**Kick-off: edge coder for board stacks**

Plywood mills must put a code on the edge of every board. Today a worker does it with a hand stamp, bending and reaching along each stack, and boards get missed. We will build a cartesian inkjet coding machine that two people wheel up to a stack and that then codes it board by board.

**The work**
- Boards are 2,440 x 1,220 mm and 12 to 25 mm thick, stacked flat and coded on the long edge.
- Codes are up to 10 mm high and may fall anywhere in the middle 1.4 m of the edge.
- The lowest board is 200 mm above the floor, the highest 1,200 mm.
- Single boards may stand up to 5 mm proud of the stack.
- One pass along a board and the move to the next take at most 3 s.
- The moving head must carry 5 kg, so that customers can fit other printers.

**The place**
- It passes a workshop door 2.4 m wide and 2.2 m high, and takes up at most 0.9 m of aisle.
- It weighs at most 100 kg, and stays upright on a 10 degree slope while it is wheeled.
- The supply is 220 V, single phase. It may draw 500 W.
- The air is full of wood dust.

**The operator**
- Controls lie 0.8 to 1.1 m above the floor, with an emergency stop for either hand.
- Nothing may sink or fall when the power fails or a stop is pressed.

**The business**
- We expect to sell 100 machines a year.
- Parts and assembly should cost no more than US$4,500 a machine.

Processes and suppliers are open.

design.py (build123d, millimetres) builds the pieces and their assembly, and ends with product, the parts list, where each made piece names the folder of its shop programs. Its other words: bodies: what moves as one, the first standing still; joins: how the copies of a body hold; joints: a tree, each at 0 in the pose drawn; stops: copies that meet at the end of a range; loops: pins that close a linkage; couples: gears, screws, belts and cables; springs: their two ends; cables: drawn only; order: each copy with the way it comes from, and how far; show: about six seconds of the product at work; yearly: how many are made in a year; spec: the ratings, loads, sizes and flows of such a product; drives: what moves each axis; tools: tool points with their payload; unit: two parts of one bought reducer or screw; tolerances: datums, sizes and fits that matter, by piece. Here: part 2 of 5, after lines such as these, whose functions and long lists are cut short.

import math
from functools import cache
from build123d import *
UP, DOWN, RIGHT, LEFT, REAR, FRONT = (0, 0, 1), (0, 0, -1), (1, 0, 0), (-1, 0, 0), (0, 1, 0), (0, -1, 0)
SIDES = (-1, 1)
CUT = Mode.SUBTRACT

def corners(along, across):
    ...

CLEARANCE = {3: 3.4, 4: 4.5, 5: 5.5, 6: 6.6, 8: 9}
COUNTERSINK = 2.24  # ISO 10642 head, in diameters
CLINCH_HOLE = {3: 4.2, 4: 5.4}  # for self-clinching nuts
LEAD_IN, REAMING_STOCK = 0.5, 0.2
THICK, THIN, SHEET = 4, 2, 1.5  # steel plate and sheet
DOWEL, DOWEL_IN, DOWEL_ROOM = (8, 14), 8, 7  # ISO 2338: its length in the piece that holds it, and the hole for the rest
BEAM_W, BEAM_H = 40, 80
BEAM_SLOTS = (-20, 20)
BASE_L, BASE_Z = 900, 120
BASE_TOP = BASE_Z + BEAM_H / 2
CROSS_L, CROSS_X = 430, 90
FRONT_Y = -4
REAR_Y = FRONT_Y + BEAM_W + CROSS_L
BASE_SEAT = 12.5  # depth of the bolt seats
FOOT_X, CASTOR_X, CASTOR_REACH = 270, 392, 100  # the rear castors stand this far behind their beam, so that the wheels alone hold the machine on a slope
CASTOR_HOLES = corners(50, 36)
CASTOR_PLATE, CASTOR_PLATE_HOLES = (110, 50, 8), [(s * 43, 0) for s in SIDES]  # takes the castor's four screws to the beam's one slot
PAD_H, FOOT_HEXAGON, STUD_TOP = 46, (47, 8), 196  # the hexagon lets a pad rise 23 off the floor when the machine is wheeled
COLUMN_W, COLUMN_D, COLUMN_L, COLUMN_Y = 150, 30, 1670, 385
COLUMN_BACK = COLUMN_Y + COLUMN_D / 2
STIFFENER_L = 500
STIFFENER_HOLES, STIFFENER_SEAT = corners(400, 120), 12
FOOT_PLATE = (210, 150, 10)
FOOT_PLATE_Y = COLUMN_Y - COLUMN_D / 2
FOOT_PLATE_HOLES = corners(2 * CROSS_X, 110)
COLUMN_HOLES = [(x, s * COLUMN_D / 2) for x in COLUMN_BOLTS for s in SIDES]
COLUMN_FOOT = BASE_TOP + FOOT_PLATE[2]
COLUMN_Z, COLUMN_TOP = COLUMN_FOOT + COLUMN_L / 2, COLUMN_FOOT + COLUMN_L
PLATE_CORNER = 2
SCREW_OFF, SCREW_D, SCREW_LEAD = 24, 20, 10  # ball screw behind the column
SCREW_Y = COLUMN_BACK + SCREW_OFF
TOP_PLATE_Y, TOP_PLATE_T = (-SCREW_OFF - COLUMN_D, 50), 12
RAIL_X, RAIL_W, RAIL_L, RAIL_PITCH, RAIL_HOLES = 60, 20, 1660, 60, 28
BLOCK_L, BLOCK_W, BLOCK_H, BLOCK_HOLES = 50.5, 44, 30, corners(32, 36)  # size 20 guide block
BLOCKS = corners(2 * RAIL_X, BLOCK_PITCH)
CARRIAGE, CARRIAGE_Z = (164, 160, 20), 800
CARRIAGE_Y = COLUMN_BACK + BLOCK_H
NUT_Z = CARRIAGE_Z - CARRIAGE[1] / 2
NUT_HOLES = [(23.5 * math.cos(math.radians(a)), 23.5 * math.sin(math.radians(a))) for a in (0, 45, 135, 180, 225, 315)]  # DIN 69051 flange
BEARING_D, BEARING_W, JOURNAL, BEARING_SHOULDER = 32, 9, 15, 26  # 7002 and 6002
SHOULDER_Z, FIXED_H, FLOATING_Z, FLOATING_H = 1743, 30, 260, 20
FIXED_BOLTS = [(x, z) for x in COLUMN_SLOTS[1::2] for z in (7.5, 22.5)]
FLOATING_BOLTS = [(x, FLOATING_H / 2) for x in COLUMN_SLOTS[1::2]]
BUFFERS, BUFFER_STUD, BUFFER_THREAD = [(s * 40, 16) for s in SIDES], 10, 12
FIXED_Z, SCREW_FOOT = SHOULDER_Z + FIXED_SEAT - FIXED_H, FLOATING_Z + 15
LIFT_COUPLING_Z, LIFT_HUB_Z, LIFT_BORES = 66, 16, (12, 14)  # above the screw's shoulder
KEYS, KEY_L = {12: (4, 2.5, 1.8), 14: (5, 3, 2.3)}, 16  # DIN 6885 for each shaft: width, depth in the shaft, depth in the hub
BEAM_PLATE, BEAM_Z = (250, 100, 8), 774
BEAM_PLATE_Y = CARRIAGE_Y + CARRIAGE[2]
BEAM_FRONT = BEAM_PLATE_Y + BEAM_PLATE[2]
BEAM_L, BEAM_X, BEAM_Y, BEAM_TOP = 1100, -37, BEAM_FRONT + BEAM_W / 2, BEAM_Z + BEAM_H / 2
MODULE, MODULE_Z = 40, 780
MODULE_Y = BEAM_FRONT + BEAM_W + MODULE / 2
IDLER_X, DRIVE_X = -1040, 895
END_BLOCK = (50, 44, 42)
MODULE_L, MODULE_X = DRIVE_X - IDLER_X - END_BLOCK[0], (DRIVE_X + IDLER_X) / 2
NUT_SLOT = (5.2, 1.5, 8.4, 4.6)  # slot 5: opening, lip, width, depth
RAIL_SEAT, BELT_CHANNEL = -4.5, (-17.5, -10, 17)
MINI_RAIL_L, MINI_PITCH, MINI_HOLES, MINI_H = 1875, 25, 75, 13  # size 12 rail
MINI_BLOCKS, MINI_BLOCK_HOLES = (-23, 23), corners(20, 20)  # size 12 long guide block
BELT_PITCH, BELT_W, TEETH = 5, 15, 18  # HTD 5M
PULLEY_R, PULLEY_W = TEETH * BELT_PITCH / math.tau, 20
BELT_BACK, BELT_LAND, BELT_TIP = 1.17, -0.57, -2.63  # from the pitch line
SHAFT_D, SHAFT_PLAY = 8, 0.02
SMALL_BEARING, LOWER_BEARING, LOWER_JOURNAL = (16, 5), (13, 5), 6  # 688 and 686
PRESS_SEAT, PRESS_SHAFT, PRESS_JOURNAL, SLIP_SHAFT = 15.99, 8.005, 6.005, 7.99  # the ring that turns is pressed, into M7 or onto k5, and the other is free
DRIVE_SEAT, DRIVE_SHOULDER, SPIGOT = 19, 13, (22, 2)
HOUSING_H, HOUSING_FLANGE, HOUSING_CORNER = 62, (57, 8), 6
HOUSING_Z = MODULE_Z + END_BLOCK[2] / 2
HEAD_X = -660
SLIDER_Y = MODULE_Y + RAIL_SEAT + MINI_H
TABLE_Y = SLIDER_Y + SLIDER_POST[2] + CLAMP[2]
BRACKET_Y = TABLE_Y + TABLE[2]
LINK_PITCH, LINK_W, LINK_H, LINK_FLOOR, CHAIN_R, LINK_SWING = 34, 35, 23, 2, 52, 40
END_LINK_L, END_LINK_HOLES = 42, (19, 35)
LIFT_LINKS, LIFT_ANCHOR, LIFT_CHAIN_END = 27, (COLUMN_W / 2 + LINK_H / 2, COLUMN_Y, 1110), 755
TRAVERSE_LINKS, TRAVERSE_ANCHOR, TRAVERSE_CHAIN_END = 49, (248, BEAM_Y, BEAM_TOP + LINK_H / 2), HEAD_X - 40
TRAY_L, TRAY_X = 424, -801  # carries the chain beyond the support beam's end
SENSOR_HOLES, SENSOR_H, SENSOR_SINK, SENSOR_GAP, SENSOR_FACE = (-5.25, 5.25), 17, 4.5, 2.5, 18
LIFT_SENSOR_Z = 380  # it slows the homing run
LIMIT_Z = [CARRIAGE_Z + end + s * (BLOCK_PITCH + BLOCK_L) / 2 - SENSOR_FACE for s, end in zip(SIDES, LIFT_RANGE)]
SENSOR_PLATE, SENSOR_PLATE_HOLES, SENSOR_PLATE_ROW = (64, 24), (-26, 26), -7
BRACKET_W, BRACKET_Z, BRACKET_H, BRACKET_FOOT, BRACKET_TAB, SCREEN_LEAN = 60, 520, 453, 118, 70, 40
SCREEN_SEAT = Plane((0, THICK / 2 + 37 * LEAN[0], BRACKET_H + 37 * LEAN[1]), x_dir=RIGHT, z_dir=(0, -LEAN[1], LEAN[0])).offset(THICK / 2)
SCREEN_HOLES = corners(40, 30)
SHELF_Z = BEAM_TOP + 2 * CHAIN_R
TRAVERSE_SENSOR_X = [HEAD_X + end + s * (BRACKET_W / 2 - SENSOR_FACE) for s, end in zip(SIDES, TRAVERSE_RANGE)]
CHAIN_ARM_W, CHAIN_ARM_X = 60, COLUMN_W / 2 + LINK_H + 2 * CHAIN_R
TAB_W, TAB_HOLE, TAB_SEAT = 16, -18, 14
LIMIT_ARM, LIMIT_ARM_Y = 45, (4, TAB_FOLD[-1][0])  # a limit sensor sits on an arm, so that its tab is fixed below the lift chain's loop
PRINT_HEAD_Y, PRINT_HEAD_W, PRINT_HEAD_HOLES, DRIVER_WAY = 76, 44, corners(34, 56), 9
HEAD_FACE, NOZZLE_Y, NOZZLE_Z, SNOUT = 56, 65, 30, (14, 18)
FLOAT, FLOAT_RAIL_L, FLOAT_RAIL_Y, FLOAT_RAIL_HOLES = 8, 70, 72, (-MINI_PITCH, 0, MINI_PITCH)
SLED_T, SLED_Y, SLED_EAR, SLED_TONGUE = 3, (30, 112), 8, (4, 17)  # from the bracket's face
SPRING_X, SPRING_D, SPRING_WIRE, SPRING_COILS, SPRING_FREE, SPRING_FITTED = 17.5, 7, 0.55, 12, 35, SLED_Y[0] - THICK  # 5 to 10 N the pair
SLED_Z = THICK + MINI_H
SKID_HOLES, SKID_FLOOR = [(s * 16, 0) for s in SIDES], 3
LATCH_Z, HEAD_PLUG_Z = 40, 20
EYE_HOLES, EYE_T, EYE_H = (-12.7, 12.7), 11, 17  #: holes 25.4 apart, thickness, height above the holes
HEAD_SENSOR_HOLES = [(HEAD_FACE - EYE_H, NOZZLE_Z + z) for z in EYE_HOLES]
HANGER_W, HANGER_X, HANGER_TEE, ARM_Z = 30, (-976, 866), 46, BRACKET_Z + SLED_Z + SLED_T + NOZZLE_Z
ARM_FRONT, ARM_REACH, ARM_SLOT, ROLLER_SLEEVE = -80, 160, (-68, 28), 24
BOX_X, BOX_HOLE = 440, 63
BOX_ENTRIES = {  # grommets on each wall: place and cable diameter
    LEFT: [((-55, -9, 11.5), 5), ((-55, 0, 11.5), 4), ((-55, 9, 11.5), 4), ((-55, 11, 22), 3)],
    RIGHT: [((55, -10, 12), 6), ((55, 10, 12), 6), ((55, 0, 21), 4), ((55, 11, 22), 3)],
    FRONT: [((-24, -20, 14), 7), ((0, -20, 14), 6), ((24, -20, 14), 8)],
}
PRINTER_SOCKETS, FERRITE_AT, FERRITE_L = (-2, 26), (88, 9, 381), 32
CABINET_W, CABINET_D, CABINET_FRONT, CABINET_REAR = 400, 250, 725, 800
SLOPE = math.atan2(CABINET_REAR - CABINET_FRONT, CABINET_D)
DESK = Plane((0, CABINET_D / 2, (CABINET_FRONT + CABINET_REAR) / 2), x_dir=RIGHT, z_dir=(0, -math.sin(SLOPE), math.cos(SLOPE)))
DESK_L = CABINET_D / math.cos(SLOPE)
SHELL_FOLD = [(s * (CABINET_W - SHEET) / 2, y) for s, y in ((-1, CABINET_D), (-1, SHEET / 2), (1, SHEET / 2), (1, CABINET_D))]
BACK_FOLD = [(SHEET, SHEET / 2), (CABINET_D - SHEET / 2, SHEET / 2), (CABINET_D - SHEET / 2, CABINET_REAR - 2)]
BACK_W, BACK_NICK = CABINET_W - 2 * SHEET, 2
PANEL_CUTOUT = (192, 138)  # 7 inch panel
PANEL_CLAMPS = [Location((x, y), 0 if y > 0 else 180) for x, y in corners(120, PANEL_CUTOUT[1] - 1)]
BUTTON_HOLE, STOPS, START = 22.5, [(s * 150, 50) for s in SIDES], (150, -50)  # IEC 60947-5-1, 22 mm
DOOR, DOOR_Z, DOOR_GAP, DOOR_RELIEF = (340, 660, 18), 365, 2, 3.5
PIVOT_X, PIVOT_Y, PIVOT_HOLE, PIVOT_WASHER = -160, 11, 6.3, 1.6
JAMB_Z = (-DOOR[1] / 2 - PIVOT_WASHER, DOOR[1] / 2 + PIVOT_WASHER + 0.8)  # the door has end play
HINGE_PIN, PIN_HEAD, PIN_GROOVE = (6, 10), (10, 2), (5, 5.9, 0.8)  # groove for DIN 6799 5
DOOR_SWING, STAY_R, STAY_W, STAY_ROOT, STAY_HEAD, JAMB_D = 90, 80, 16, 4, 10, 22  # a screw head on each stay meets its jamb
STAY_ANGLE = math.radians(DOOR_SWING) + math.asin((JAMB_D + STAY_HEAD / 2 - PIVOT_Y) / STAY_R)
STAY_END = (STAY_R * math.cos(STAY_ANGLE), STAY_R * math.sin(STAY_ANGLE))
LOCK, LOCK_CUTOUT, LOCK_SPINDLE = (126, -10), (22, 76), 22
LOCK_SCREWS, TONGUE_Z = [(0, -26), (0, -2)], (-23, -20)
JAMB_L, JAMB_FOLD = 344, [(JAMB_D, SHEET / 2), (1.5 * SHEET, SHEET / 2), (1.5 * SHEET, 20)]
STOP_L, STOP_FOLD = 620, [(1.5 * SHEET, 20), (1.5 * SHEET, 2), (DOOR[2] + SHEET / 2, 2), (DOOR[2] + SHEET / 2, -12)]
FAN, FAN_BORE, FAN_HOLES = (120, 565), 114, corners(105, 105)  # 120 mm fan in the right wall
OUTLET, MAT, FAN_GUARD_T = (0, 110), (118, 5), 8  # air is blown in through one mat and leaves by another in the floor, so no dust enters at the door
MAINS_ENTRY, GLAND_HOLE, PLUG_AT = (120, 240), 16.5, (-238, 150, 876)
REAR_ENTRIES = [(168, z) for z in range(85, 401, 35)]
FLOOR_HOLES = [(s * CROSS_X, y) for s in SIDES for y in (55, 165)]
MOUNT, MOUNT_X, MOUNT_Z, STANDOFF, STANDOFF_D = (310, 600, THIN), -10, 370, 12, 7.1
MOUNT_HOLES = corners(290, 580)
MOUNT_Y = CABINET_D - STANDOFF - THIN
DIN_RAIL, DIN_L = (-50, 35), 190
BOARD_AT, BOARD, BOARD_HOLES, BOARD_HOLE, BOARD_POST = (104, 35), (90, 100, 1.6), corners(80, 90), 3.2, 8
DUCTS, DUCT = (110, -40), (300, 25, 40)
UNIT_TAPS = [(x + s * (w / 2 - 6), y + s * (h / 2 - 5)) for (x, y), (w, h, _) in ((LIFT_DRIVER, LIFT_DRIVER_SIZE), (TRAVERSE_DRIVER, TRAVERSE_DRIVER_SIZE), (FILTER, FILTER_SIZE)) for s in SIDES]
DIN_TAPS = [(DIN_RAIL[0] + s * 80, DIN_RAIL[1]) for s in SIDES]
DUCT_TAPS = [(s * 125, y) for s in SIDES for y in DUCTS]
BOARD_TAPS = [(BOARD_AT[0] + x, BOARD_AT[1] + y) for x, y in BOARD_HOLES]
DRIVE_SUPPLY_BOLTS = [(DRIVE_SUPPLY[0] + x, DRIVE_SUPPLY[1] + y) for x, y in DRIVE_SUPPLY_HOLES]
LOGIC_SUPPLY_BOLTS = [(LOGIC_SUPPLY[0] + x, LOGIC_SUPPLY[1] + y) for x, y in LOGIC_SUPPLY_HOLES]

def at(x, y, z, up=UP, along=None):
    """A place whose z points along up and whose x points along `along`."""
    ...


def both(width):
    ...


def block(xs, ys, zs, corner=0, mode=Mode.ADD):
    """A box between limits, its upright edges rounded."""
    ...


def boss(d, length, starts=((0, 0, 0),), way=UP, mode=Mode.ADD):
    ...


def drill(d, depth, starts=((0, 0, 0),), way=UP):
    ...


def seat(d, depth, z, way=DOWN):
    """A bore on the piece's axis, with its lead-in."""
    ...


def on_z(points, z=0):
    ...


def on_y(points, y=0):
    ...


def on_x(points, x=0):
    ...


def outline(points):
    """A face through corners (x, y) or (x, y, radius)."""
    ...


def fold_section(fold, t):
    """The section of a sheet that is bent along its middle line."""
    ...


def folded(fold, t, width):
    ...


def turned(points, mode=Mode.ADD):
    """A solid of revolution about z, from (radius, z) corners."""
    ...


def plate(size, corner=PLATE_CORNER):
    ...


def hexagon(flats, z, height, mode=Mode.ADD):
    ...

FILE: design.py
# Cabinet


def make_cabinet_shell():
    with BuildPart() as shell:
        extrude(fold_section(SHELL_FOLD, SHEET), amount=CABINET_REAR)
        split(bisect_by=DESK.offset(-SHEET), keep=Keep.BOTTOM)
        block(both(CABINET_W - 4 * SHEET), (0, SHEET), (CABINET_FRONT - SHEET / math.cos(SLOPE), CABINET_REAR), mode=CUT)
        with BuildSketch(Plane.XZ):
            with Locations((0, DOOR_Z)):
                RectangleRounded(DOOR[0] + 2 * DOOR_GAP, DOOR[1] + 2 * DOOR_GAP, 1)
        extrude(amount=-SHEET, mode=CUT)
        drill(FAN_BORE, SHEET, on_x([FAN], CABINET_W / 2), LEFT)
        drill(CLEARANCE[4], SHEET, [(CABINET_W / 2, FAN[0] + y, FAN[1] + z) for y, z in FAN_HOLES], LEFT)
        drill(GLAND_HOLE, SHEET, on_x([MAINS_ENTRY], CABINET_W / 2), LEFT)
    return shell.part


def make_cabinet_back():
    with BuildPart() as back:
        folded(BACK_FOLD, SHEET, BACK_W)
        fillet(back.edges().filter_by(Axis.Z).group_by(Axis.Y)[0], BACK_NICK)
        drill(CLEARANCE[8], SHEET, on_z(FLOOR_HOLES))
        drill(GLAND_HOLE, SHEET, on_y(REAR_ENTRIES, CABINET_D), FRONT)
        drill(STANDOFF_D, SHEET, [(MOUNT_X + x, CABINET_D, MOUNT_Z + z) for x, z in MOUNT_HOLES], FRONT)
        with Locations(OUTLET):
            drill(FAN_BORE, SHEET)
            drill(CLEARANCE[4], SHEET, on_z(FAN_HOLES))
    return back.part


def make_cabinet_top():
    with BuildPart() as top:
        with BuildSketch():
            RectangleRounded(CABINET_W, DESK_L, PLATE_CORNER)
            RectangleRounded(*PANEL_CUTOUT, 1, mode=CUT)
            with Locations(*STOPS, START):
                Circle(BUTTON_HOLE / 2, mode=CUT)
        extrude(amount=SHEET)
    return top.part


def make_door_jamb():
    with BuildPart() as jamb:
        folded(JAMB_FOLD, SHEET, JAMB_L)
        drill(PIVOT_HOLE, SHEET, [(s * PIVOT_X, PIVOT_Y, 0) for s in SIDES])
    return jamb.part


def make_door_stop():
    with BuildPart() as stop:
        folded(STOP_FOLD, SHEET, STOP_L)
    return stop.part


def door_fold(span):
    return [(y, s * (span - SHEET) / 2) for s, y in ((-1, DOOR[2]), (-1, SHEET / 2), (1, SHEET / 2), (1, DOOR[2]))]


def make_door():
    wide, high, _ = DOOR
    with BuildPart() as door:
        folded(door_fold(high), SHEET, wide - 2 * DOOR_RELIEF)
        extrude(fold_section([p[::-1] for p in door_fold(wide)], SHEET), amount=high / 2 - DOOR_RELIEF, both=True)
        drill(PIVOT_HOLE, high, [(PIVOT_X, PIVOT_Y, -high / 2)])
        with BuildSketch(Plane.XZ):
            with Locations(LOCK):
                RectangleRounded(*LOCK_CUTOUT, 3)
        extrude(amount=-SHEET, mode=CUT)
    return door.part


def make_door_stay():
    """A quadrant about the door's pivot."""
    with BuildPart() as stay:
        with BuildSketch():
            with BuildLine(mode=Mode.PRIVATE):
                arc = CenterArc((0, 0), STAY_R, -30, 30 + math.degrees(STAY_ANGLE))
            SlotArc(arc, STAY_W)
            split(bisect_by=Plane.XZ.offset(PIVOT_Y - STAY_ROOT), keep=Keep.BOTTOM)
            with Locations(STAY_END):
                Circle(CLEARANCE[6] / 2, mode=CUT)
        extrude(amount=THICK / 2, both=True)
    return stay.part


def make_hinge_pin():
    groove, down, wide = PIN_GROOVE
    with BuildPart() as pin:
        boss(*HINGE_PIN, way=DOWN)
        chamfer(pin.edges().sort_by(Axis.Z)[0], LEAD_IN)
        drill(HINGE_PIN[0], wide, [(0, 0, -down)], DOWN)
        boss(groove, wide, [(0, 0, -down)], DOWN)
        boss(*PIN_HEAD)
    return pin.part


def make_mounting_plate():
    with BuildPart() as mount:
        plate(MOUNT)
        drill(CLEARANCE[5], THIN, on_z(MOUNT_HOLES))
        drill(CLEARANCE[4], THIN, on_z(DRIVE_SUPPLY_BOLTS))
        drill(CLEARANCE[3], THIN, on_z(LOGIC_SUPPLY_BOLTS))
        drill(CLINCH_HOLE[4], THIN, on_z(UNIT_TAPS + DIN_TAPS + DUCT_TAPS))
        drill(CLINCH_HOLE[3], THIN, on_z(BOARD_TAPS))
    return mount.part


def make_relay_board():
    with BuildPart() as board:
        plate(BOARD, 0)
        drill(BOARD_HOLE, BOARD[2], on_z(BOARD_HOLES))
    return board.part


# Standard parts


def shank(m, length):
    tip = min(0.12 * m, 0.6)
    return [(0, -length), (m / 2 - tip, -length), (m / 2, tip - length)]


@cache
def make_cap_screw(m, length):
    head, key = {3: (5.5, 2.5), 4: (7, 3), 5: (8.5, 4), 6: (10, 5), 8: (13, 6)}[m]
    with BuildPart() as screw:
        turned(shank(m, length) + [(m / 2, 0), (head / 2, 0), (head / 2, 0.9 * m), (0.45 * head, m), (0, m)])
        hexagon(key, 0.45 * m, m, CUT)
    return screw.part


@cache
def make_button_screw(m, length):
    head, key = {3: (5.7, 2), 4: (7.6, 2.5), 5: (9.5, 3), 6: (10.5, 4), 8: (14, 5)}[m]
    with BuildPart() as screw:
        turned(shank(m, length) + [(m / 2, 0), (head / 2, 0), (head / 2, 0.08 * m), (0.45 * head, 0.22 * m), (0.21 * head, 0.55 * m), (0, 0.55 * m)])
        hexagon(key, 0.2 * m, m, CUT)
    return screw.part


@cache
def make_sunk_screw(m, length):
    with BuildPart() as screw:
        turned(shank(m, length) + [(m / 2, (1 - COUNTERSINK) * m / 2), (COUNTERSINK * m / 2, 0), (0, 0)])
        hexagon({3: 2, 6: 4, 8: 5}[m], -0.44 * m, m, CUT)
    return screw.part


def make_set_screw(m, length):
    with BuildPart() as screw:
        turned(shank(m, length) + [(m / 2, 0), (0, 0)])
        hexagon(m / 2, -0.78 * m, m, CUT)
    return screw.part


def make_nut(m, collar=0):
    flats, high = {3: (5.5, 2.4), 4: (7, 3.2), 5: (8, 4.7), 6: (10, 5.2), 12: (18, 10.8), 16: (22, 5), 22: (27, 6)}[m]
    with BuildPart() as nut:
        hexagon(flats, 0, high)
        turned([(0.51 * flats, 0), (0.6 * flats, 0.07 * flats), (0.6 * flats, high - 0.07 * flats), (0.51 * flats, high), (flats, high), (flats, 0)], CUT)
        if collar:
            boss(0.9 * flats, collar, [(0, 0, high)])
        drill(m, high + collar)
    return nut.part


def make_dowel():
    with BuildPart() as dowel:
        boss(*DOWEL)
        chamfer(dowel.edges().filter_by(GeomType.CIRCLE), DOWEL[0] / 10)
    return dowel.part


def key_shape(shaft, place, mode=Mode.ADD):
    wide = KEYS[shaft][0]
    with BuildSketch(Plane(place), mode=Mode.PRIVATE) as sketch:
        SlotOverall(KEY_L, wide)
    extrude(sketch.sketch, amount=wide, mode=mode)


def key_seat(shaft, z):
    """The floor of a keyway in the front of an upright shaft."""
    return at(0, KEYS[shaft][1] - shaft / 2, z, FRONT, UP)


def make_key(shaft):
    with BuildPart() as key:
        key_shape(shaft, Location())
    return key.part


def make_slot_nut(m, lip, thick, floor=None):
    """Its origin lies in the profile's face, its length along the groove; a sprung ball on the groove's floor keeps it in place."""
    half = [(3.9, -lip / 2), (3.9, -lip), (6.75, -lip), (6.75, 2 - lip - thick), (4.75, -lip - thick)]
    with BuildPart() as nut:
        extrude(Plane.YZ * outline(half + [(-y, z) for y, z in half[::-1]]), amount=11 if m == 8 else 7, both=True)
        drill(m, lip + thick, way=DOWN)
        if floor:
            boss(3, floor - lip - 1.5, [(5, 0, -lip)], DOWN)
            with Locations((5, 0, 1.5 - floor)):
                Sphere(1.5)
    return nut.part


def make_module_nut():
    with BuildPart() as nut:
        block(both(11.5), both(8), (-4.3, -NUT_SLOT[1]))
        block(both(11.5), both(5), (-NUT_SLOT[1], -0.2))
        drill(4, NUT_SLOT[3], way=DOWN)
    return nut.part


def make_clinch_nut(m):
    with BuildPart() as nut:
        boss({3: 6.3, 4: 7.9}[m], m / 2)
        boss(CLINCH_HOLE[m], 0.9, way=DOWN)
        drill(m, m, [(0, 0, -0.9)])
    return nut.part


def make_clip(bore, outside, thick, mouth):
    with BuildPart() as clip:
        boss(outside, thick)
        drill(bore, thick)
        block((0, outside), both(mouth), (0, thick), mode=CUT)
    return clip.part


def make_earth_stud():
    with BuildPart() as stud:
        boss(6.5, 1)
        boss(5, 16)
    return stud.part


def make_earth_lug():
    with BuildPart() as lug:
        boss(10, 1)
        block((0, 10), both(4), (0, 1))
        boss(4.5, 9, [(9, 0, 2)], RIGHT)
        drill(5.3, 1)
    return lug.part


def make_board_post():
    with BuildPart() as post:
        hexagon(5.5, 0, BOARD_POST)
        boss(3, 6, way=DOWN)
        drill(3, 6, [(0, 0, BOARD_POST)], DOWN)
    return post.part


def make_gland():
    with BuildPart() as gland:
        turned([(0, -8), (8, -8), (8, 7), (9.4, 7), (9.4, 19), (6, 23), (0, 23)])
        hexagon(19, 0, 5)
        hexagon(19, 7, 9)
        drill(8, 31, [(0, 0, -8)])
    return gland.part


# Bought units: base


def make_end_cap():
    with BuildPart() as cap:
        plate((BEAM_W, BEAM_H, 3))
        drill(CLEARANCE[8], 3, [(0, y, 0) for y in BEAM_SLOTS])
    return cap.part


def make_foot_pad():
    with BuildPart() as pad:
        turned([(0, 0), (44, 0), (44, 22, 3), (19, PAD_H, 3), (0, PAD_H)])
        drill(12, PAD_H, [(0, 0, 26)])
        drill(18, 12, [(0, 0, 14)])
        drill(9, PAD_H, [(s * 32, 0, 0) for s in SIDES])
        drill(17, PAD_H, [(s * 32, 0, 18) for s in SIDES])
    return pad.part


def make_foot_stud():
    with BuildPart() as stud:
        turned([(0, 14), (9, 14), (9, 26), (6, 26), (6, STUD_TOP - 1), (5, STUD_TOP), (0, STUD_TOP)])
        hexagon(17, *FOOT_HEXAGON)
    return stud.part


def make_castor_fork():
    with BuildPart() as fork:
        extrude(Plane.YZ * outline([(16, -11), (-20, -11), (-34, -50, 5), (-18, -55, 5), (16, -22)]), amount=14, both=True)
        block(both(24), both(90), (-60, -14), mode=CUT)
        extrude(Plane.YZ * fold_section([(-15, -13), (-45, -13), (-55, -24), (-76, -21)], 2), amount=12, both=True)  # brake pedal
        block(both(64), both(50), (-2, 0), 6)
        boss(40, 11, way=DOWN)
        boss(6, 32, [(-16, -22, -45)], RIGHT)
        drill(CLEARANCE[6], 2, on_z(CASTOR_HOLES), DOWN)
    return fork.part


def make_tyre(width):
    with BuildPart() as tyre:
        turned([(17, -width / 2), (25, -width / 2, 5), (25, width / 2, 5), (17, width / 2), (17, 4), (20, 4), (20, -4), (17, -4)])
    return tyre.part


def make_wheel_hub(width, bore):
    half = [(bore / 2, width / 2 + 0.9), (8, width / 2 + 0.9), (9, width / 2 - 2), (13, width / 2 - 2), (14, width / 2), (17, width / 2), (17, 4), (20, 4)]
    with BuildPart() as hub:
        turned(half + [(r, -z) for r, z in half[::-1]])
    return hub.part


def make_roller_sleeve():
    with BuildPart() as sleeve:
        turned([(3.1, -12), (7, -12), (7, -10), (5, -10), (5, 10), (7, 10), (7, 12), (3.1, 12)])
    return sleeve.part


# Bought units: guides and drives


def rail_section(wide, high, waist, play=0):
    w, n = wide / 2 + play, waist / 2 + play
    half = [(w, 0), (w, 0.45 * high), (n, 0.58 * high), (n, 0.68 * high), (w, 0.8 * high), (w, high + play)]
    return outline(half + [(-y, z) for y, z in half[::-1]])


def make_rail(length, wide, high, waist, pitch, holes, hole, head, depth):
    with BuildPart() as rail:
        extrude(Plane.YZ * rail_section(wide, high, waist), amount=length / 2, both=True)
        with Locations((0, 0, high)), GridLocations(pitch, 1, holes, 1):
            CounterBoreHole(hole / 2, head / 2, depth)
    return rail.part


def make_guide_block():
    with BuildPart() as guide:
        block(both(BLOCK_L), both(BLOCK_W), (4.6, BLOCK_H))
        chamfer(guide.edges().filter_by(Axis.X).group_by(Axis.Z)[-1], 0.6)
        extrude(Plane.YZ * rail_section(20, 17.5, 14.6, 0.05), amount=40, both=True, mode=CUT)
        drill(5, 6, [(v, u, BLOCK_H) for u, v in BLOCK_HOLES], DOWN)
    return guide.part


def make_guide_caps():
    with BuildPart() as caps:
        block(both(77.5), both(43), (4.6, BLOCK_H - 1), 1)
        block(both(BLOCK_L), both(BLOCK_W), (0, BLOCK_H), mode=CUT)
        extrude(Plane.YZ * rail_section(20, 17.5, 14.6, 0.15), amount=40, both=True, mode=CUT)
        for s in SIDES:
            drill(4, 1.5, [(x, s * 21.5, 24) for x in both(64)], (0, -s, 0))  # plugged grease ports
    return caps.part


def make_mini_block():
    with BuildPart() as guide:
        block(both(45.4), both(26.4), (3, MINI_H - 0.5))
        block(both(32.4), both(27), (3, MINI_H))
        extrude(Plane.YZ * rail_section(12, 8, 10, 0.05), amount=25, both=True, mode=CUT)
        drill(3, 3.5, on_z(MINI_BLOCK_HOLES, MINI_H), DOWN)
    return guide.part


def make_buffer(d, length, m):
    with BuildPart() as buffer:
        turned([(0, -BUFFER_STUD), (m / 2, -BUFFER_STUD), (m / 2, 0), (d / 2, 0), (d / 2, length, 2), (0, length)])
    return buffer.part


def make_ball_screw():
    """Its upper shoulder lies at z = 0."""
    foot, r, j = SCREW_FOOT - SHOULDER_Z, SCREW_D / 2, JOURNAL / 2
    groove = foot - BEARING_W
    with BuildPart() as screw:
        turned([(0, foot - 13), (j - LEAD_IN, foot - 13), (j, foot - 12.5), (j, groove - 1.1), (7.15, groove - 1.1), (7.15, groove), (j, groove), (j, foot), (r, foot),
                (r, 0), (j, 0), (j, 39.5), (j - LEAD_IN, 40), (6, 40), (6, 59.5), (5.5, 60), (0, 60)])
        block(both(12), (5, 6), (43, 60), mode=CUT)
        key_shape(LIFT_BORES[0], key_seat(LIFT_BORES[0], LIFT_COUPLING_Z - LIFT_HUB_Z), CUT)
    return screw.part


def make_ball_nut():
    with BuildPart() as nut:
        boss(58, 10, way=DOWN)
        block(both(60), both(44), (-10, 0), mode=Mode.INTERSECT)
        boss(36, 48)
        drill(SCREW_D, 58, [(0, 0, -10)])
        drill(CLEARANCE[6], 10, on_z(NUT_HOLES), DOWN)
    return nut.part


def make_screw_locknut():
    with BuildPart() as nut:
        hexagon(22, 0, 8)
        drill(JOURNAL, 8)
    return nut.part


def jaws(d, gap, turns):
    """Sectors of 30 degrees between the hubs of a jaw coupling."""
    for turn in turns:
        revolve(Rot(0, 0, turn) * (Plane.XZ * outline([(0.22 * d, -gap / 2), (d / 2, -gap / 2), (d / 2, gap / 2), (0.22 * d, gap / 2)])), Axis.Z, 30)


def make_coupling(d, length, gap, bores, m):
    hub = (length - gap) / 2
    with BuildPart() as coupling:
        for s, bore in zip(SIDES, bores):
            boss(d, hub, [(0, 0, s * gap / 2)], (0, 0, s))
            seat(bore, hub, s * length / 2, (0, 0, -s))
            drill(m, d / 2, [(0, 0, s * (gap + hub) / 2)], REAR)
            if bore in KEYS:
                block(both(KEYS[bore][0]), (-bore / 2 - KEYS[bore][2], 0), sorted((s * gap / 2, s * length / 2)), mode=CUT)
        jaws(d, gap, range(0, 360, 60))
    return coupling.part


def make_spider(d, gap):
    with BuildPart() as spider:
        boss(0.44 * d, gap, [(0, 0, -gap / 2)])
        drill(0.37 * d, gap, [(0, 0, -gap / 2)])
        jaws(d, gap, range(30, 360, 60))
    return spider.part


def motor_body(side, pitch, zs):
    """A length of a stepper's body, its corners cut back for the flange screws."""
    room = side - pitch
    block(both(side), both(side), zs)
    with Locations(*corners(side, side)):
        block(both(2 * room - 1), both(2 * room - 1), zs, 0.4 * room, CUT)

def make_stator(side, pitch, length, flange, pilot, hole, shaft):
    """A stepper's flange and stack; the flange's face lies at z = 0 and the shaft points down."""
    with BuildPart() as stator:
        motor_body(side, pitch, (flange, length))
        with PolarLocations(side / 2, 4), Locations((0, -0.2 * side), (0, 0.2 * side)):
            block((-1, 1), both(3), (flange + 4, length - 4), mode=CUT)
        block(both(side), both(side), (0, flange), 4)
        boss(pilot, 1.6, way=DOWN)
        drill(hole, flange, on_z(corners(pitch, pitch)))
        drill(shaft + 0.1, length + 2, [(0, 0, -2)])
        drill(0.6 * side + 1, length - 2 * flange, [(0, 0, flange)])
    return stator.part


def make_rotor(side, length, flange, shaft, out, tail, flat, discs):
    """Shaft and core, with the discs of brake and encoder as (diameter, z, thickness)."""
    with BuildPart() as rotor:
        boss(shaft, out + tail, [(0, 0, -out)])
        chamfer(rotor.edges().sort_by(Axis.Z)[0], LEAD_IN)
        boss(0.6 * side, length - 2 * flange - 0.2, [(0, 0, flange + 0.1)])
        for d, z, thick in discs:
            boss(d, thick, [(0, 0, z)])
        block(both(shaft), (shaft / 2 - flat, shaft), (-out, -6), mode=CUT)
        if shaft in KEYS:
            key_shape(shaft, key_seat(shaft, SHOULDER_Z + LIFT_COUPLING_Z + LIFT_HUB_Z - COLUMN_TOP - TOP_PLATE_T), CUT)
    return rotor.part


def make_lift_brake():
    with BuildPart() as brake:
        motor_body(86, 69.6, (0, 18))
        drill(15, 18)
        drill(58, 6)
    return brake.part


def make_encoder_cover(side, pitch, high, outlet):
    wide, out, drop = outlet
    with BuildPart() as cover:
        motor_body(side, pitch, (0, high))
        chamfer(cover.edges().group_by(Axis.Z)[-1], 1.5)
        block(both(wide), (-side / 2 - out, -side / 2), (-drop, high - 3), 3)
        lid_screws = [(x, -side / 2 - out, z) for x in both(wide - 11) for z in (4 - drop, high - 7)]
        drill(4.4, 1.5, lid_screws, REAR)
        boss(3.6, 1.5, lid_screws, REAR)
        drill(1.6, 1, lid_screws, REAR)
        drill(0.55 * side, high - 3)
    return cover.part


def pulley():
    boss(2 * (PULLEY_R + BELT_LAND), PULLEY_W, [(0, 0, -PULLEY_W / 2)])
    with PolarLocations(PULLEY_R - 1.1, TEETH, 90):
        Cylinder(1.8, PULLEY_W, mode=CUT)
    boss(32, 1.5, [(0, 0, -PULLEY_W / 2), (0, 0, PULLEY_W / 2 - 1.5)])


def make_drive_pulley():
    with BuildPart() as wheel:
        pulley()
        seat(SHAFT_D, PULLEY_W, PULLEY_W / 2)
        drill(4, PULLEY_R, way=FRONT)
    return wheel.part


def make_idler_pulley():
    with BuildPart() as wheel:
        pulley()
        drill(DRIVE_SHOULDER, PULLEY_W, [(0, 0, -PULLEY_W / 2)])
        for s in SIDES:
            seat(PRESS_SEAT, SMALL_BEARING[1], s * PULLEY_W / 2, (0, 0, -s))
    return wheel.part


def belt_point(s, out):
    """The point s along the belt from the idler's rear, and `out` outside its pitch line."""
    span, r = DRIVE_X - IDLER_X, PULLEY_R + out
    laps, s = divmod(s, span + math.pi * PULLEY_R)
    turn, side = max(s - span, 0) / PULLEY_R, -1 if laps % 2 else 1
    return side * (min(s, span) - span / 2 + r * math.sin(turn)), side * r * math.cos(turn)


def make_belt():
    # A cut length whose two ends butt in the slider's rack, under the clamp; drawn as a closed loop
    span = DRIVE_X - IDLER_X
    tooth = [(-1.45, BELT_LAND), (-0.8, BELT_TIP), (0.8, BELT_TIP), (1.45, BELT_LAND)]
    inside = Wire.make_polygon([belt_point(k * BELT_PITCH + s, out) for k in range(2 * span // BELT_PITCH + TEETH) for s, out in tooth])
    back = SlotCenterToCenter(span, 2 * (PULLEY_R + BELT_BACK)).wire()
    with BuildPart() as belt:
        with BuildSketch(Plane.XY.offset(-BELT_W / 2)):
            add(Face(back, [inside]))
        extrude(amount=BELT_W, clean=False)
    return belt.part


def make_inductive_sensor():
    """It senses through the round face on top of its tip."""
    with BuildPart() as sensor:
        block((-8, 26), both(18), (0, SENSOR_H), 1)
        boss(6, 5, [(-8, 0, 8)], LEFT)
        drill(12, 0.2, [(SENSOR_FACE, 0, SENSOR_H)], DOWN)
        drill(3.2, SENSOR_H, [(0, y, 0) for y in SENSOR_HOLES])
        drill(6, SENSOR_SINK, [(0, y, SENSOR_H) for y in SENSOR_HOLES], DOWN)
    return sensor.part


def make_photo_sensor(end_on=False):
    with BuildPart() as sensor:
        block(both(32), (-3.5, EYE_H), (0, EYE_T), 2)
        drill(3.2, EYE_T, [(x, 0, 0) for x in EYE_HOLES])
        if end_on:
            drill(7, 0.5, [(16, 7 + s * 4, EYE_T / 2) for s in SIDES], LEFT)
        else:
            drill(7, 0.5, [(s * 5, EYE_H, EYE_T / 2) for s in SIDES], FRONT)
    return sensor.part


def make_junction_box():
    with BuildPart() as box:
        block(both(110), both(BEAM_W), (0, 28), 4)
        block(both(112), both(BEAM_W + 2), (28, 34), 5)
        block(both(140), both(20), (0, 3), 4)
        drill(CLEARANCE[4], 3, [(s * BOX_HOLE, 0, 0) for s in SIDES])
        for way, entries in BOX_ENTRIES.items():
            for place, d in entries:
                boss(d + 3, 2, [place], way)
                drill(d, 2, [place], way)
    return box.part


# Bought units: drag chains. A link's pins lie on x; it bends toward +z.


def link_fork(to):
    """The outer cheeks with their eyes at x = 0, and the closed back."""
    for s in SIDES:
        with Locations((0, s * (LINK_W / 2 - 1))):
            block((0, to), both(2), both(LINK_H))
            boss(LINK_H, 2, [(0, -1, 0)], REAR)
            drill(8, 2, [(0, -1, 0)], REAR)
        with Locations((0, s * (LINK_W / 2 - 2.1))):
            block((12, to), both(4.2), both(LINK_H))
    block((0.4, to), both(LINK_W - 8.8), (-LINK_H / 2, LINK_FLOOR - LINK_H / 2))
    block((12, to), both(LINK_W), (-LINK_H / 2, LINK_FLOOR - LINK_H / 2))


def link_tongue(start, pin):
    """The inner cheeks with their studs at x = pin, and the closed back."""
    for s in SIDES:
        with Locations((0, s * (LINK_W / 2 - 3.2))):
            block((start, pin), both(2), both(LINK_H))
            boss(LINK_H, 2, [(pin, -1, 0)], REAR)
            boss(7.7, 3, [(pin, 0, 0)], (0, s, 0))
    block((start, pin - 0.4), both(LINK_W - 8.4), (-LINK_H / 2, LINK_FLOOR - LINK_H / 2))


@cache
def make_chain_link():
    with BuildPart() as link:
        link_fork(LINK_PITCH - 12)
        link_tongue(12, LINK_PITCH)
        block((12, LINK_PITCH - 7), both(LINK_W - 8.4), (LINK_H / 2 - LINK_FLOOR, LINK_H / 2))
        block((17, 22), both(5), (LINK_H / 2 - 0.6, LINK_H / 2), mode=CUT)
    return link.part


def tie_comb(start):
    """Three teeth to which the cables are tied."""
    with GridLocations(1, 8, 1, 3):
        block((start, start + 8), both(4), (-LINK_H / 2, LINK_FLOOR - LINK_H / 2))


def make_chain_anchor():
    with BuildPart() as anchor:
        link_tongue(-END_LINK_L, 0)
        tie_comb(-END_LINK_L - 8)
        drill(CLEARANCE[4], LINK_FLOOR, [(-x, 0, -LINK_H / 2) for x in END_LINK_HOLES])
    return anchor.part


def make_chain_end():
    with BuildPart() as end:
        link_fork(END_LINK_L)
        tie_comb(END_LINK_L)
        drill(CLEARANCE[4], LINK_FLOOR, [(x, 0, -LINK_H / 2) for x in END_LINK_HOLES])
    return end.part


# Bought units: printer


def thumbscrews(starts):
    """The two screws that lock a D-sub plug, their heads to the front."""
    boss(3, 5, starts, FRONT)
    boss(5.5, 9, [(x, y - 5, z) for x, y, z in starts], FRONT)


def make_printer():
    with BuildPart() as printer:
        plate((128, 90, 36), 6)
        chamfer(printer.edges().group_by(Axis.Z)[-1], 1.2)
        block(both(98), (-26, 32), (34.5, 36), mode=CUT)
        block((-48, 58), (-41, -29), (35.6, 36), 1, CUT)
        block((-56, -20), (-68, -45), (11, 25), 3)  # plug of the head's lead
        boss(11, 12, [(-38, -68, 18)], FRONT)
        thumbscrews([(x - 38, -68, 18) for x in both(25)])
        boss(10, 16, [(64, -12, 18)], RIGHT)  # angled supply plug
        boss(7, 14, [(75, -12, 18)], FRONT)
        drill(12, 6, [(x, -45, 18) for x in PRINTER_SOCKETS], REAR)
        drill(4, 8, on_z(SCREEN_HOLES))
    return printer.part


def make_printer_sockets():
    with BuildPart() as sockets:
        boss(12, 14, [(x, -39, 18) for x in PRINTER_SOCKETS], FRONT)
        boss(15, 9, [(PRINTER_SOCKETS[0], -47, 18)], FRONT)
        boss(11, 32, [(PRINTER_SOCKETS[0], -45, 18)], FRONT)
    return sockets.part


def make_ferrite():
    half = [(2.5, FERRITE_L / 2), (4, FERRITE_L / 2), (6.5, FERRITE_L / 2 - 5, 2)]
    with BuildPart() as ferrite:
        turned(half + [(r, -z, *more) for r, z, *more in half[::-1]])
    return ferrite.part


def make_glass(wide, high):
    with BuildPart() as glass:
        plate((wide, high, 1), 0)
    return glass.part


def make_print_head():
    side = PRINT_HEAD_W / 2
    with BuildPart() as head:
        extrude(Plane.YZ * outline([(-62, 4), (-44, 4), (-44, 0), (HEAD_FACE, 0), (HEAD_FACE, 62), (-40, 62, 10), (-62, 42, 10)]), amount=side, both=True)
        with Locations((0, 0, NOZZLE_Z)):
            block(both(SNOUT[0]), (HEAD_FACE, NOZZLE_Y), both(SNOUT[1]))
            block(both(8), (NOZZLE_Y - 0.3, NOZZLE_Y), both(14), mode=CUT)  # nozzle plate
            drill(3, 7, on_y(SKID_HOLES, HEAD_FACE), FRONT)
        block(both(20), (-20, 52), (10, 62), mode=CUT)
        with Locations((0, 0, HEAD_PLUG_Z)):
            block(both(14), (-88, -62), both(30), 2)  # plug
            thumbscrews([(0, -88, z) for z in both(23)])
        drill(4, 8, on_z(PRINT_HEAD_HOLES))
        drill(3, 7, on_x(HEAD_SENSOR_HOLES, -side), RIGHT)
        drill(6, 6, [(-side, 0, LATCH_Z)], RIGHT)
    return head.part


def make_cartridge():
    with BuildPart() as cartridge:
        extrude(Plane.YZ * outline([(-20, 10), (52, 10), (52, 96, 4), (10, 96), (0, 108, 3), (-20, 108, 3)]), amount=10, both=True)
    return cartridge.part


def make_cartridge_latch():
    with BuildPart() as latch:
        with BuildSketch():
            SlotCenterPoint((-13, -19), (0, 0), 9)
        extrude(amount=3)
        boss(6, 6, way=DOWN)
    return latch.part


# Bought units: cabinet


def make_touch_panel():
    with BuildPart() as panel:
        plate((202, 148, 5), 3)
        chamfer(panel.edges().group_by(Axis.Z)[-1], 1.5)
        block(both(160), both(96), (3.5, 5), mode=CUT)
        block(both(182), both(108), (4.5, 5), mode=CUT)
        with Locations((0, -54), (0, 54)):
            block(both(202), both(0.8), (4.5, 5), mode=CUT)  # seams of the bezel's upper and lower bands
        block(both(PANEL_CUTOUT[0] - 1), both(PANEL_CUTOUT[1] - 1), (-26, 0), 2)
        with Locations((0, -55), (0, 55)):
            block(both(160), both(12), (-34, -26))  # terminal strips
        with Locations(*PANEL_CLAMPS):
            block(both(10), (-3, 0), (-20, -14), mode=CUT)
    return panel.part


def make_panel_clamp():
    with BuildPart() as clamp:
        block(both(10), (-3, 10), (-20, -14))
        boss(4, 24, [(0, 6, -SHEET)], DOWN)
    return clamp.part


def make_button_barrel(collar):
    with BuildPart() as barrel:
        turned([(0, -20), (10, -20), (10, -13), (11, -13), (11, 0), (14.75, 0), (14.75, collar, 1), (11.3, collar), (11.3, 3), (0, 3)])
    return barrel.part


def make_mushroom():
    with BuildPart() as head:
        turned([(0, 3), (11.25, 3), (11.25, 16), (20, 16), (20, 25, 2), (14, 29), (11, 29), (10, 28), (0, 28)])
    return head.part


def make_start_button():
    with BuildPart() as button:
        turned([(0, 3), (11.25, 3), (11.25, 13, 1), (0, 13)])
    return button.part


def make_legend_plate():
    with BuildPart() as legend:
        block(both(30), (-15, 34), (0, 1), 2)
        block(both(27), (17, 32), (1, 2.5), 1)
        drill(BUTTON_HOLE, 1)
    return legend.part


def make_contact_block():
    with BuildPart() as contacts:
        block(both(30), both(38), (-47, -14), 2)
        drill(20, 6, [(0, 0, -20)])
    return contacts.part


def make_lock_case():
    with BuildPart() as case:
        plate((29, 92, 4), 13)
        chamfer(case.edges().group_by(Axis.Z)[-1], 1.5)
        block(both(LOCK_CUTOUT[0] - 0.4), both(LOCK_CUTOUT[1] - 0.4), (-15, 0), 3)
        boss(14, 6, [(0, -30, 0)])
        block(both(1.5), (-34, -26), (3, 6), mode=CUT)
        drill(10.1, 19, [(0, LOCK_SPINDLE, -15)])
        drill(4, 8, on_z(LOCK_SCREWS, -15))
    return case.part


def make_lock_handle():
    with BuildPart() as handle:
        block(both(16), (-42, 10), (4.1, 7), 6)
        boss(10, 20, [(0, 0, 4.1)], DOWN)
        boss(14, 4.9, [(0, 0, -15.1)], DOWN)
        block(both(8), both(8), TONGUE_Z)
        drill(5, 10, [(0, 0, TONGUE_Z[0])])
    return handle.part


def make_lock_tongue():
    with BuildPart() as tongue:
        block((-9, 43), both(18), TONGUE_Z, 5)
        chamfer(tongue.edges().group_by(Axis.Z)[-1], 1.5)  # its ramp draws the door shut
        block(both(8), both(8), TONGUE_Z, mode=CUT)
    return tongue.part


def make_lock_clamp():
    with BuildPart() as clamp:
        block(both(29), (-34, 6), (-16.5, -SHEET))
        block(both(26), (-34, 6), (-15, 0), mode=CUT)
        drill(CLEARANCE[4], 2, on_z(LOCK_SCREWS, -16.5))
    return clamp.part


def make_fan_frame():
    with BuildPart() as frame:
        plate((120, 120, 25), 5)
        drill(115, 25)
        boss(42, 3)
        with PolarLocations(0, 4, 45):
            block((0, 60), both(5), (0, 3))
        boss(8, 15)
        drill(4.3, 25, on_z(FAN_HOLES))
    return frame.part


def make_fan_rotor():
    with BuildPart() as rotor:
        with PolarLocations(0, 7), Locations(Location((0, 0, 14), (35, 0, 0))):
            block((15, 55), both(22), both(1.5))
        boss(42, 20, [(0, 0, 4)])
        drill(8, 15)
    return rotor.part


def make_fan_guard():
    with BuildPart() as guard:
        plate((122, 122, FAN_GUARD_T), 5)
        with GridLocations(42, 7, 2, 12):
            block(both(38), both(4.5), (0, FAN_GUARD_T), mode=CUT)
        drill(*MAT)
        drill(CLEARANCE[4], FAN_GUARD_T, on_z(FAN_HOLES))
    return guard.part


def make_filter_mat():
    with BuildPart() as mat:
        boss(*MAT)
    return mat.part


def make_mains_plug():
    """Its cord leaves along +y; one screw closes it, and two clamp the cord."""
    screws = [(0, 0, 10), (-8, 25, 10), (8, 25, 10)]
    with BuildPart() as plug:
        with BuildSketch():
            Circle(20)
            with Locations((0, 16)):
                RectangleRounded(29, 32, 5)
        extrude(amount=10, both=True)
        chamfer(plug.edges().filter_by(Plane.XY), 1.5)
        boss(15, 40, way=REAR)
        drill(8, 16, [(0, 40, 0)], FRONT)
        drill(6.5, 3, screws, DOWN)
        boss(5, 1.5, [(x, y, z - 3) for x, y, z in screws])
        with PolarLocations(10, 3, -90):
            block(both(6.3), both(1.5), (10, 28))
    return plug.part


# Bought units on the mounting plate


def make_footed_unit(size, fins=0):
    """A driver or filter: a case on a base with two screw holes."""
    wide, high, deep = size
    with BuildPart() as unit:
        plate((wide, high, 3))
        block(both(wide), both(high - 22), (3, deep), 2)
        if fins:
            with Locations(*[(5 + 6 * k - wide / 2, 0) for k in range(fins)]):
                block(both(3), both(high), (deep - 12, deep), mode=CUT)
        drill(CLEARANCE[4], 3, [(s * (wide / 2 - 6), s * (high / 2 - 5), 0) for s in SIDES])
    return unit.part


def make_unit_terminals(size, driver=False):
    """The supply's screw terminals under the case and, on a driver, the plug-in strip for motor, encoder and signals."""
    wide, high, deep = size
    with BuildPart() as terminals:
        block((12 - wide / 2, wide / 2 - 3), (5 - high / 2, 11 - high / 2), (8, 26))
        if driver:
            block((wide / 2 - 22, wide / 2 - 8), (5 - high / 2, high / 2 - 20), (8, deep + 8))
            block(both(wide), both(high - 22), (0, deep), mode=CUT)
    return terminals.part


def make_supply_terminals(size):
    wide, high, deep = size
    with BuildPart() as terminals:
        block(both(wide - 6), (high / 2 - 17, high / 2), (3, deep - 2))
        with GridLocations(10, 1, (wide - 6) // 10, 1):
            block(both(8), both(high), (24, deep), mode=CUT)
    return terminals.part


def make_terminal_cover(size):
    wide, high, deep = size
    with BuildPart() as cover:
        block(both(wide - 6), (high / 2 - 17, high / 2), (deep - 2, deep))
    return cover.part


def make_supply(size, m, holes):
    wide, high, deep = size
    with BuildPart() as supply:
        plate(size, 1)
        block(both(wide - 6), (high / 2 - 17, high / 2), (3, deep), mode=CUT)
        with GridLocations(9, 1, 9, 1):
            block(both(4), both(high / 2), (deep - 1, deep), mode=CUT)
        drill(m, 5, on_z(holes))
    return supply.part


def make_din_rail():
    half = [(13.5, 0), (13.5, 6.5), (17.5, 6.5), (17.5, 7.5), (12.5, 7.5), (12.5, 1)]  # EN 60715, 35 x 7.5
    with BuildPart() as rail:
        extrude(Plane.YZ * outline(half + [(-y, z) for y, z in half[::-1]]), amount=DIN_L / 2, both=True)
        drill(CLEARANCE[4], 1, [(x - DIN_RAIL[0], 0, 0) for x, _ in DIN_TAPS])
    return rail.part


def make_din_unit(wide, high, shoulder, deep, poles):
    """Switchgear that clips on the rail, with a screw terminal above and below for each pole."""
    with BuildPart() as unit:
        block(both(wide), both(high), (4, shoulder))
        block(both(wide), both(high - 36), (shoulder, deep))
        block(both(wide - 10), both(8), (deep, deep + 4))
        block(both(wide), both(32), (4, 7.5), mode=CUT)
        block(both(wide), both(35), (6.5, 7.5), mode=CUT)
        with GridLocations(wide / poles, high - 16, poles, 2):
            drill(5, 5, [(0, 0, shoulder)], DOWN)
    return unit.part


def make_duct():
    long, wide, deep = DUCT
    with BuildPart() as duct:
        plate(DUCT, 0)
        block(both(long), both(wide - 3), (2, deep), mode=CUT)
        with GridLocations(10, 1, long // 10 - 1, 1):
            block(both(6), both(wide), (6, deep), mode=CUT)
        drill(CLEARANCE[4], 2, [(x, 0, 0) for x, _ in DUCT_TAPS[::2]])
    return duct.part


# Drag chain geometry: u runs from the anchor toward the bend, v across to the moving run

LIFT_CHAIN = at(*LIFT_ANCHOR, RIGHT, DOWN)
TRAVERSE_CHAIN = at(*TRAVERSE_ANCHOR, UP, LEFT)
# Every link of a chain is hinged; those that never leave the fixed run count as part of what they lie on
CHAINS = {  # frame, links, u of the moving end, links that never leave the fixed run, fixed body, moving body
    "Lift": (LIFT_CHAIN, LIFT_LINKS, LIFT_ANCHOR[2] - LIFT_CHAIN_END, 3, "frame", "beam"),
    "Traverse": (TRAVERSE_CHAIN, TRAVERSE_LINKS, TRAVERSE_ANCHOR[0] - TRAVERSE_CHAIN_END, 14, "beam", "head"),
}


def chain_pins(axis, travel=0):
    """(u, v, heading) of every pin when the axis has moved by travel."""
    _, links, end, *_ = CHAINS[axis]
    p, r, end = LINK_PITCH, CHAIN_R, end - travel
    centre = (links * p - math.pi * r + end) / 2
    for _ in range(6):
        pins = [(k * p, 0) for k in range(int(centre // p) + 1)]
        d = centre - pins[-1][0]
        turn = math.atan2(r, d) + math.asin((p * p - d * d - 2 * r * r) / (2 * r * math.hypot(d, r)))
        while turn < math.pi:
            pins.append((centre + r * math.sin(turn), r - r * math.cos(turn)))
            turn += 2 * math.asin(p / (2 * r))
        while len(pins) <= links:
            pins.append((pins[-1][0] - math.sqrt(p * p - (2 * r - pins[-1][1]) ** 2), 2 * r))
        centre += (end - pins[-1][0]) / 2
    headings = [math.degrees(math.atan2(b[1] - a[1], b[0] - a[0])) for a, b in zip(pins, pins[1:])] + [180]
    return [(*pin, heading) for pin, heading in zip(pins, headings)]


def chain_bends(axis, travel=0):
    headings = [0] + [heading for *_, heading in chain_pins(axis, travel)]
    return [b - a for a, b in zip(headings, headings[1:])]


def chain_places(axis):
    return [CHAINS[axis][0] * Location((u, 0, v), (0, -heading, 0)) for u, v, heading in chain_pins(axis)]


# Where each copy stands


def spread(frames, points, up=UP, along=None):
    return [frame * at(*point, up, along) for frame in frames for point in points]


BASE_BEAMS = [at(0, FRONT_Y, BASE_Z), at(0, REAR_Y, BASE_Z, UP, LEFT)]
END_CAPS = [at(s * BASE_L / 2, y, BASE_Z, (s, 0, 0)) for s in SIDES for y in (FRONT_Y, REAR_Y)]
FEET = [at(s * FOOT_X, y, 0, UP, (1, -1, 0)) for s in SIDES for y in (FRONT_Y, REAR_Y)]
CASTOR_SEATS = [at(s * CASTOR_X, y, BASE_Z - BEAM_H / 2) for s in SIDES for y in (FRONT_Y, REAR_Y)]
CASTOR_PLATES = spread(CASTOR_SEATS, [(0, 0, -CASTOR_PLATE[2])])  # front and rear by turns
CASTORS = CASTOR_PLATES[::2] + spread(CASTOR_PLATES[1::2], [(0, CASTOR_REACH, 0)])
ON_FOOT_PLATE = [at(0, FOOT_PLATE_Y, BASE_TOP)]
ON_STIFFENER = [at(0, COLUMN_Y - COLUMN_D, COLUMN_FOOT + STIFFENER_L / 2, LEFT, UP)]
ON_RAILS = [at(s * RAIL_X, COLUMN_BACK, COLUMN_Z, REAR, UP) for s in SIDES]
RAIL_BOLTS = [((k - (RAIL_HOLES - 1) / 2) * RAIL_PITCH, 0) for k in range(RAIL_HOLES)]
ON_BLOCKS = [at(x, COLUMN_BACK, CARRIAGE_Z + z, REAR, UP) for x, z in BLOCKS]
ON_SCREW = [at(0, SCREW_Y, SHOULDER_Z)]
ON_FIXED, ON_FLOATING, ON_NUT, ON_TOP = ([at(0, SCREW_Y, z)] for z in (FIXED_Z, FLOATING_Z, NUT_Z, COLUMN_TOP))
ON_LIFT_MOTOR = spread(ON_TOP, [(0, 0, TOP_PLATE_T)])
ON_LIFT_COUPLING = spread(ON_SCREW, [(0, 0, LIFT_COUPLING_Z)])
ON_CARRIAGE = [at(0, CARRIAGE_Y, CARRIAGE_Z, REAR, LEFT)]
ON_BEAM_PLATE = [at(0, BEAM_PLATE_Y, BEAM_Z, REAR, LEFT)]
ON_LIFT_SENSORS = [at(-COLUMN_W / 2, COLUMN_Y - TAB_HOLE, LIFT_SENSOR_Z, LEFT, UP)] + [at(COLUMN_W / 2, COLUMN_Y - TAB_HOLE, z, RIGHT, DOWN) for z in LIMIT_Z]
ON_TABS = ON_LIFT_SENSORS[:1] + spread(ON_LIFT_SENSORS[1:], [(LIMIT_ARM, 0, 0)])
ON_MODULE, ON_IDLER, ON_DRIVE = ([at(x, MODULE_Y, MODULE_Z)] for x in (MODULE_X, IDLER_X, DRIVE_X))
ON_MINI_RAIL = spread(ON_MODULE, [(0, RAIL_SEAT, 0)], REAR)
ON_COVERS = [end * at(s * END_BLOCK[0] / 2, -END_BLOCK[1] / 2, 0, REAR, (0, 0, -s)) for s, end in zip(SIDES, ON_IDLER + ON_DRIVE)]
ON_TRAY = [at(TRAY_X, BEAM_FRONT + BEAM_W, BEAM_TOP)]
ON_HOUSING = [at(DRIVE_X, MODULE_Y, HOUSING_Z)]
ON_TRAVERSE_MOTOR = spread(ON_HOUSING, [(0, 0, HOUSING_H)])
ON_TRAVERSE_COUPLING = spread(ON_HOUSING, [(0, 0, 40)], UP, LEFT)
ON_SLIDER, ON_TABLE = ([at(HEAD_X, y, MODULE_Z, REAR)] for y in (SLIDER_Y, TABLE_Y))
ON_BRACKET, ON_SHELF = ([at(HEAD_X, BRACKET_Y, z)] for z in (BRACKET_Z, SHELF_Z))
ON_PRINTER = [ON_BRACKET[0] * SCREEN_SEAT.location]
ON_FLOAT_RAIL = spread(ON_BRACKET, [(0, FLOAT_RAIL_Y, THICK)], UP, REAR)
ON_SPRINGS = spread(ON_BRACKET, [(s * SPRING_X, THICK, SLED_Z + SLED_T / 2) for s in SIDES], REAR)
ON_PRINT_HEAD = spread(ON_BRACKET, [(0, PRINT_HEAD_Y, SLED_Z + SLED_T)])
ON_SKID = spread(ON_PRINT_HEAD, [(0, HEAD_FACE, NOZZLE_Z)], REAR)
ON_CHAIN_ARM = [at(CHAIN_ARM_X, BEAM_FRONT, BEAM_Z, RIGHT, DOWN)]
ON_HANGERS = [at(x, MODULE_Y, MODULE_Z - MODULE / 2, UP, REAR) for x in HANGER_X]
ON_CLAMPS = [at(x + (1 + s) * THICK / 2, MODULE_Y, ARM_Z, LEFT) for s, x in zip(SIDES, HANGER_X)]  # each arm lies on its hanger's outer face
ON_ARMS = [clamp * Pos(0, 0, -(1 + s) * THICK / 2) for s, clamp in zip(SIDES, ON_CLAMPS)]
ON_ROLLERS = spread(ON_ARMS, [(ARM_REACH, 0, THICK + ROLLER_SLEEVE / 2)])
ON_AXLES = [arm * at(ARM_REACH, 0, (THICK + ROLLER_SLEEVE) / 2, (0, 0, s)) for s, arm in zip(SIDES, ON_ARMS)]  # the flat heads face the print head
ON_SENSOR_PLATES = [at(x - s * SENSOR_PLATE_ROW, MODULE_Y, MODULE_Z + MODULE / 2, UP, (s, 0, 0)) for s, x in zip(SIDES, TRAVERSE_SENSOR_X)]
ON_BOX = [at(BOX_X, BEAM_Y, BEAM_TOP)]
ANCHOR_BOLTS = [(-x, 0) for x in END_LINK_HOLES]
ON_CABINET, ON_DOOR = [at(0, 0, BASE_TOP)], [at(0, 0, BASE_TOP + DOOR_Z)]
ON_DESK = [ON_CABINET[0] * DESK.location]
ON_STOPS, ON_START = spread(ON_DESK, on_z(STOPS)), spread(ON_DESK, on_z([START], 1))
ON_LOCK = spread(ON_DOOR, on_y([LOCK]), FRONT)
ON_SPINDLE = spread(ON_LOCK, [(0, LOCK_SPINDLE, 0)])
ON_PINS = spread(ON_DOOR, [(PIVOT_X, PIVOT_Y, SHEET - DOOR[1] / 2), (PIVOT_X, PIVOT_Y, JAMB_Z[1] + SHEET)])
ON_STAYS = spread(ON_DOOR, [(PIVOT_X, PIVOT_Y, s * (DOOR[1] / 2 - SHEET - THICK / 2)) for s in SIDES])
ON_STAY_ENDS = [stay * at(*STAY_END, 0, (0, 0, s)) for s, stay in zip(SIDES, ON_STAYS)]
ON_FAN = spread(ON_CABINET, on_x([FAN], CABINET_W / 2), RIGHT)
ON_OUTLET = spread(ON_CABINET, on_z([OUTLET], SHEET))
ON_GLANDS = spread(ON_CABINET, on_y(REAR_ENTRIES, CABINET_D), REAR) + spread(ON_CABINET, on_x([MAINS_ENTRY], CABINET_W / 2), RIGHT)
ON_STUDS = spread(ON_CABINET, [(-150, 150, SHEET)], UP, REAR) + spread(ON_DOOR, [(-120, SHEET, -260)], REAR, UP) + spread(ON_FOOT_PLATE, [(CROSS_X, 0, FOOT_PLATE[2])], UP, FRONT)
ON_MOUNT = spread(ON_CABINET, [(MOUNT_X, MOUNT_Y, MOUNT_Z)], FRONT)

PLACES = {
    # Base
    "Base beam": BASE_BEAMS,
    "Cross member": [at(s * CROSS_X, (FRONT_Y + REAR_Y) / 2, BASE_Z, UP, REAR) for s in SIDES],
    "Base screw": spread(BASE_BEAMS, [(s * CROSS_X, BASE_SEAT - BEAM_W / 2, z) for s in SIDES for z in BEAM_SLOTS], FRONT),
    "End cap": END_CAPS,
    "End cap screw": spread(END_CAPS, [(0, y, 3) for y in BEAM_SLOTS]),
    "Foot pad": FEET,
    "Foot stud": FEET,
    "Foot nut": spread(FEET, [(0, 0, BASE_TOP)]),
    "Castor plate": CASTOR_PLATES[::2],
    "Rear castor plate": CASTOR_PLATES[1::2],
    "Castor plate screw": spread(CASTOR_PLATES, on_z(CASTOR_PLATE_HOLES), DOWN),
    "Castor fork": CASTORS,
    "Castor hub": spread(CASTORS, [(0, -22, -45)], RIGHT),
    "Castor tyre": spread(CASTORS, [(0, -22, -45)], RIGHT),
    "Castor screw": spread(CASTORS, on_z(CASTOR_HOLES, -2), DOWN),
    "Castor slot nut": spread(CASTOR_SEATS, on_z(CASTOR_PLATE_HOLES), DOWN),
    # Column
    "Foot plate": ON_FOOT_PLATE,
    "Foot plate screw": spread(ON_FOOT_PLATE, on_z(FOOT_PLATE_HOLES, FOOT_PLATE[2])),
    "Cross slot nut": spread(ON_FOOT_PLATE, on_z(FOOT_PLATE_HOLES), UP, REAR) + spread(ON_CABINET, on_z(FLOOR_HOLES), UP, REAR),
    "Column": [at(0, COLUMN_Y, COLUMN_Z, LEFT, UP)],
    "Stiffener": ON_STIFFENER,
    "Column screw": spread(ON_FOOT_PLATE, on_z(COLUMN_HOLES), DOWN),
    "Stiffener screw": spread(ON_STIFFENER, on_y(STIFFENER_HOLES, STIFFENER_SEAT - COLUMN_D / 2), FRONT),
    "Column slot nut": spread(ON_STIFFENER, on_y(STIFFENER_HOLES, COLUMN_D / 2), FRONT) + spread(ON_FIXED, on_y(FIXED_BOLTS, -SCREW_OFF), REAR, UP) + spread(ON_FLOATING, on_y(FLOATING_BOLTS, -SCREW_OFF), REAR, UP),
    "Lift rail": ON_RAILS,
    "Rail screw": spread(ON_RAILS, on_z(RAIL_BOLTS, 9)),
    "Rail slot nut": spread(ON_RAILS, on_z(RAIL_BOLTS)) + spread(ON_TABS, [(0, TAB_HOLE, 0)]),
    "Top plate": ON_TOP,
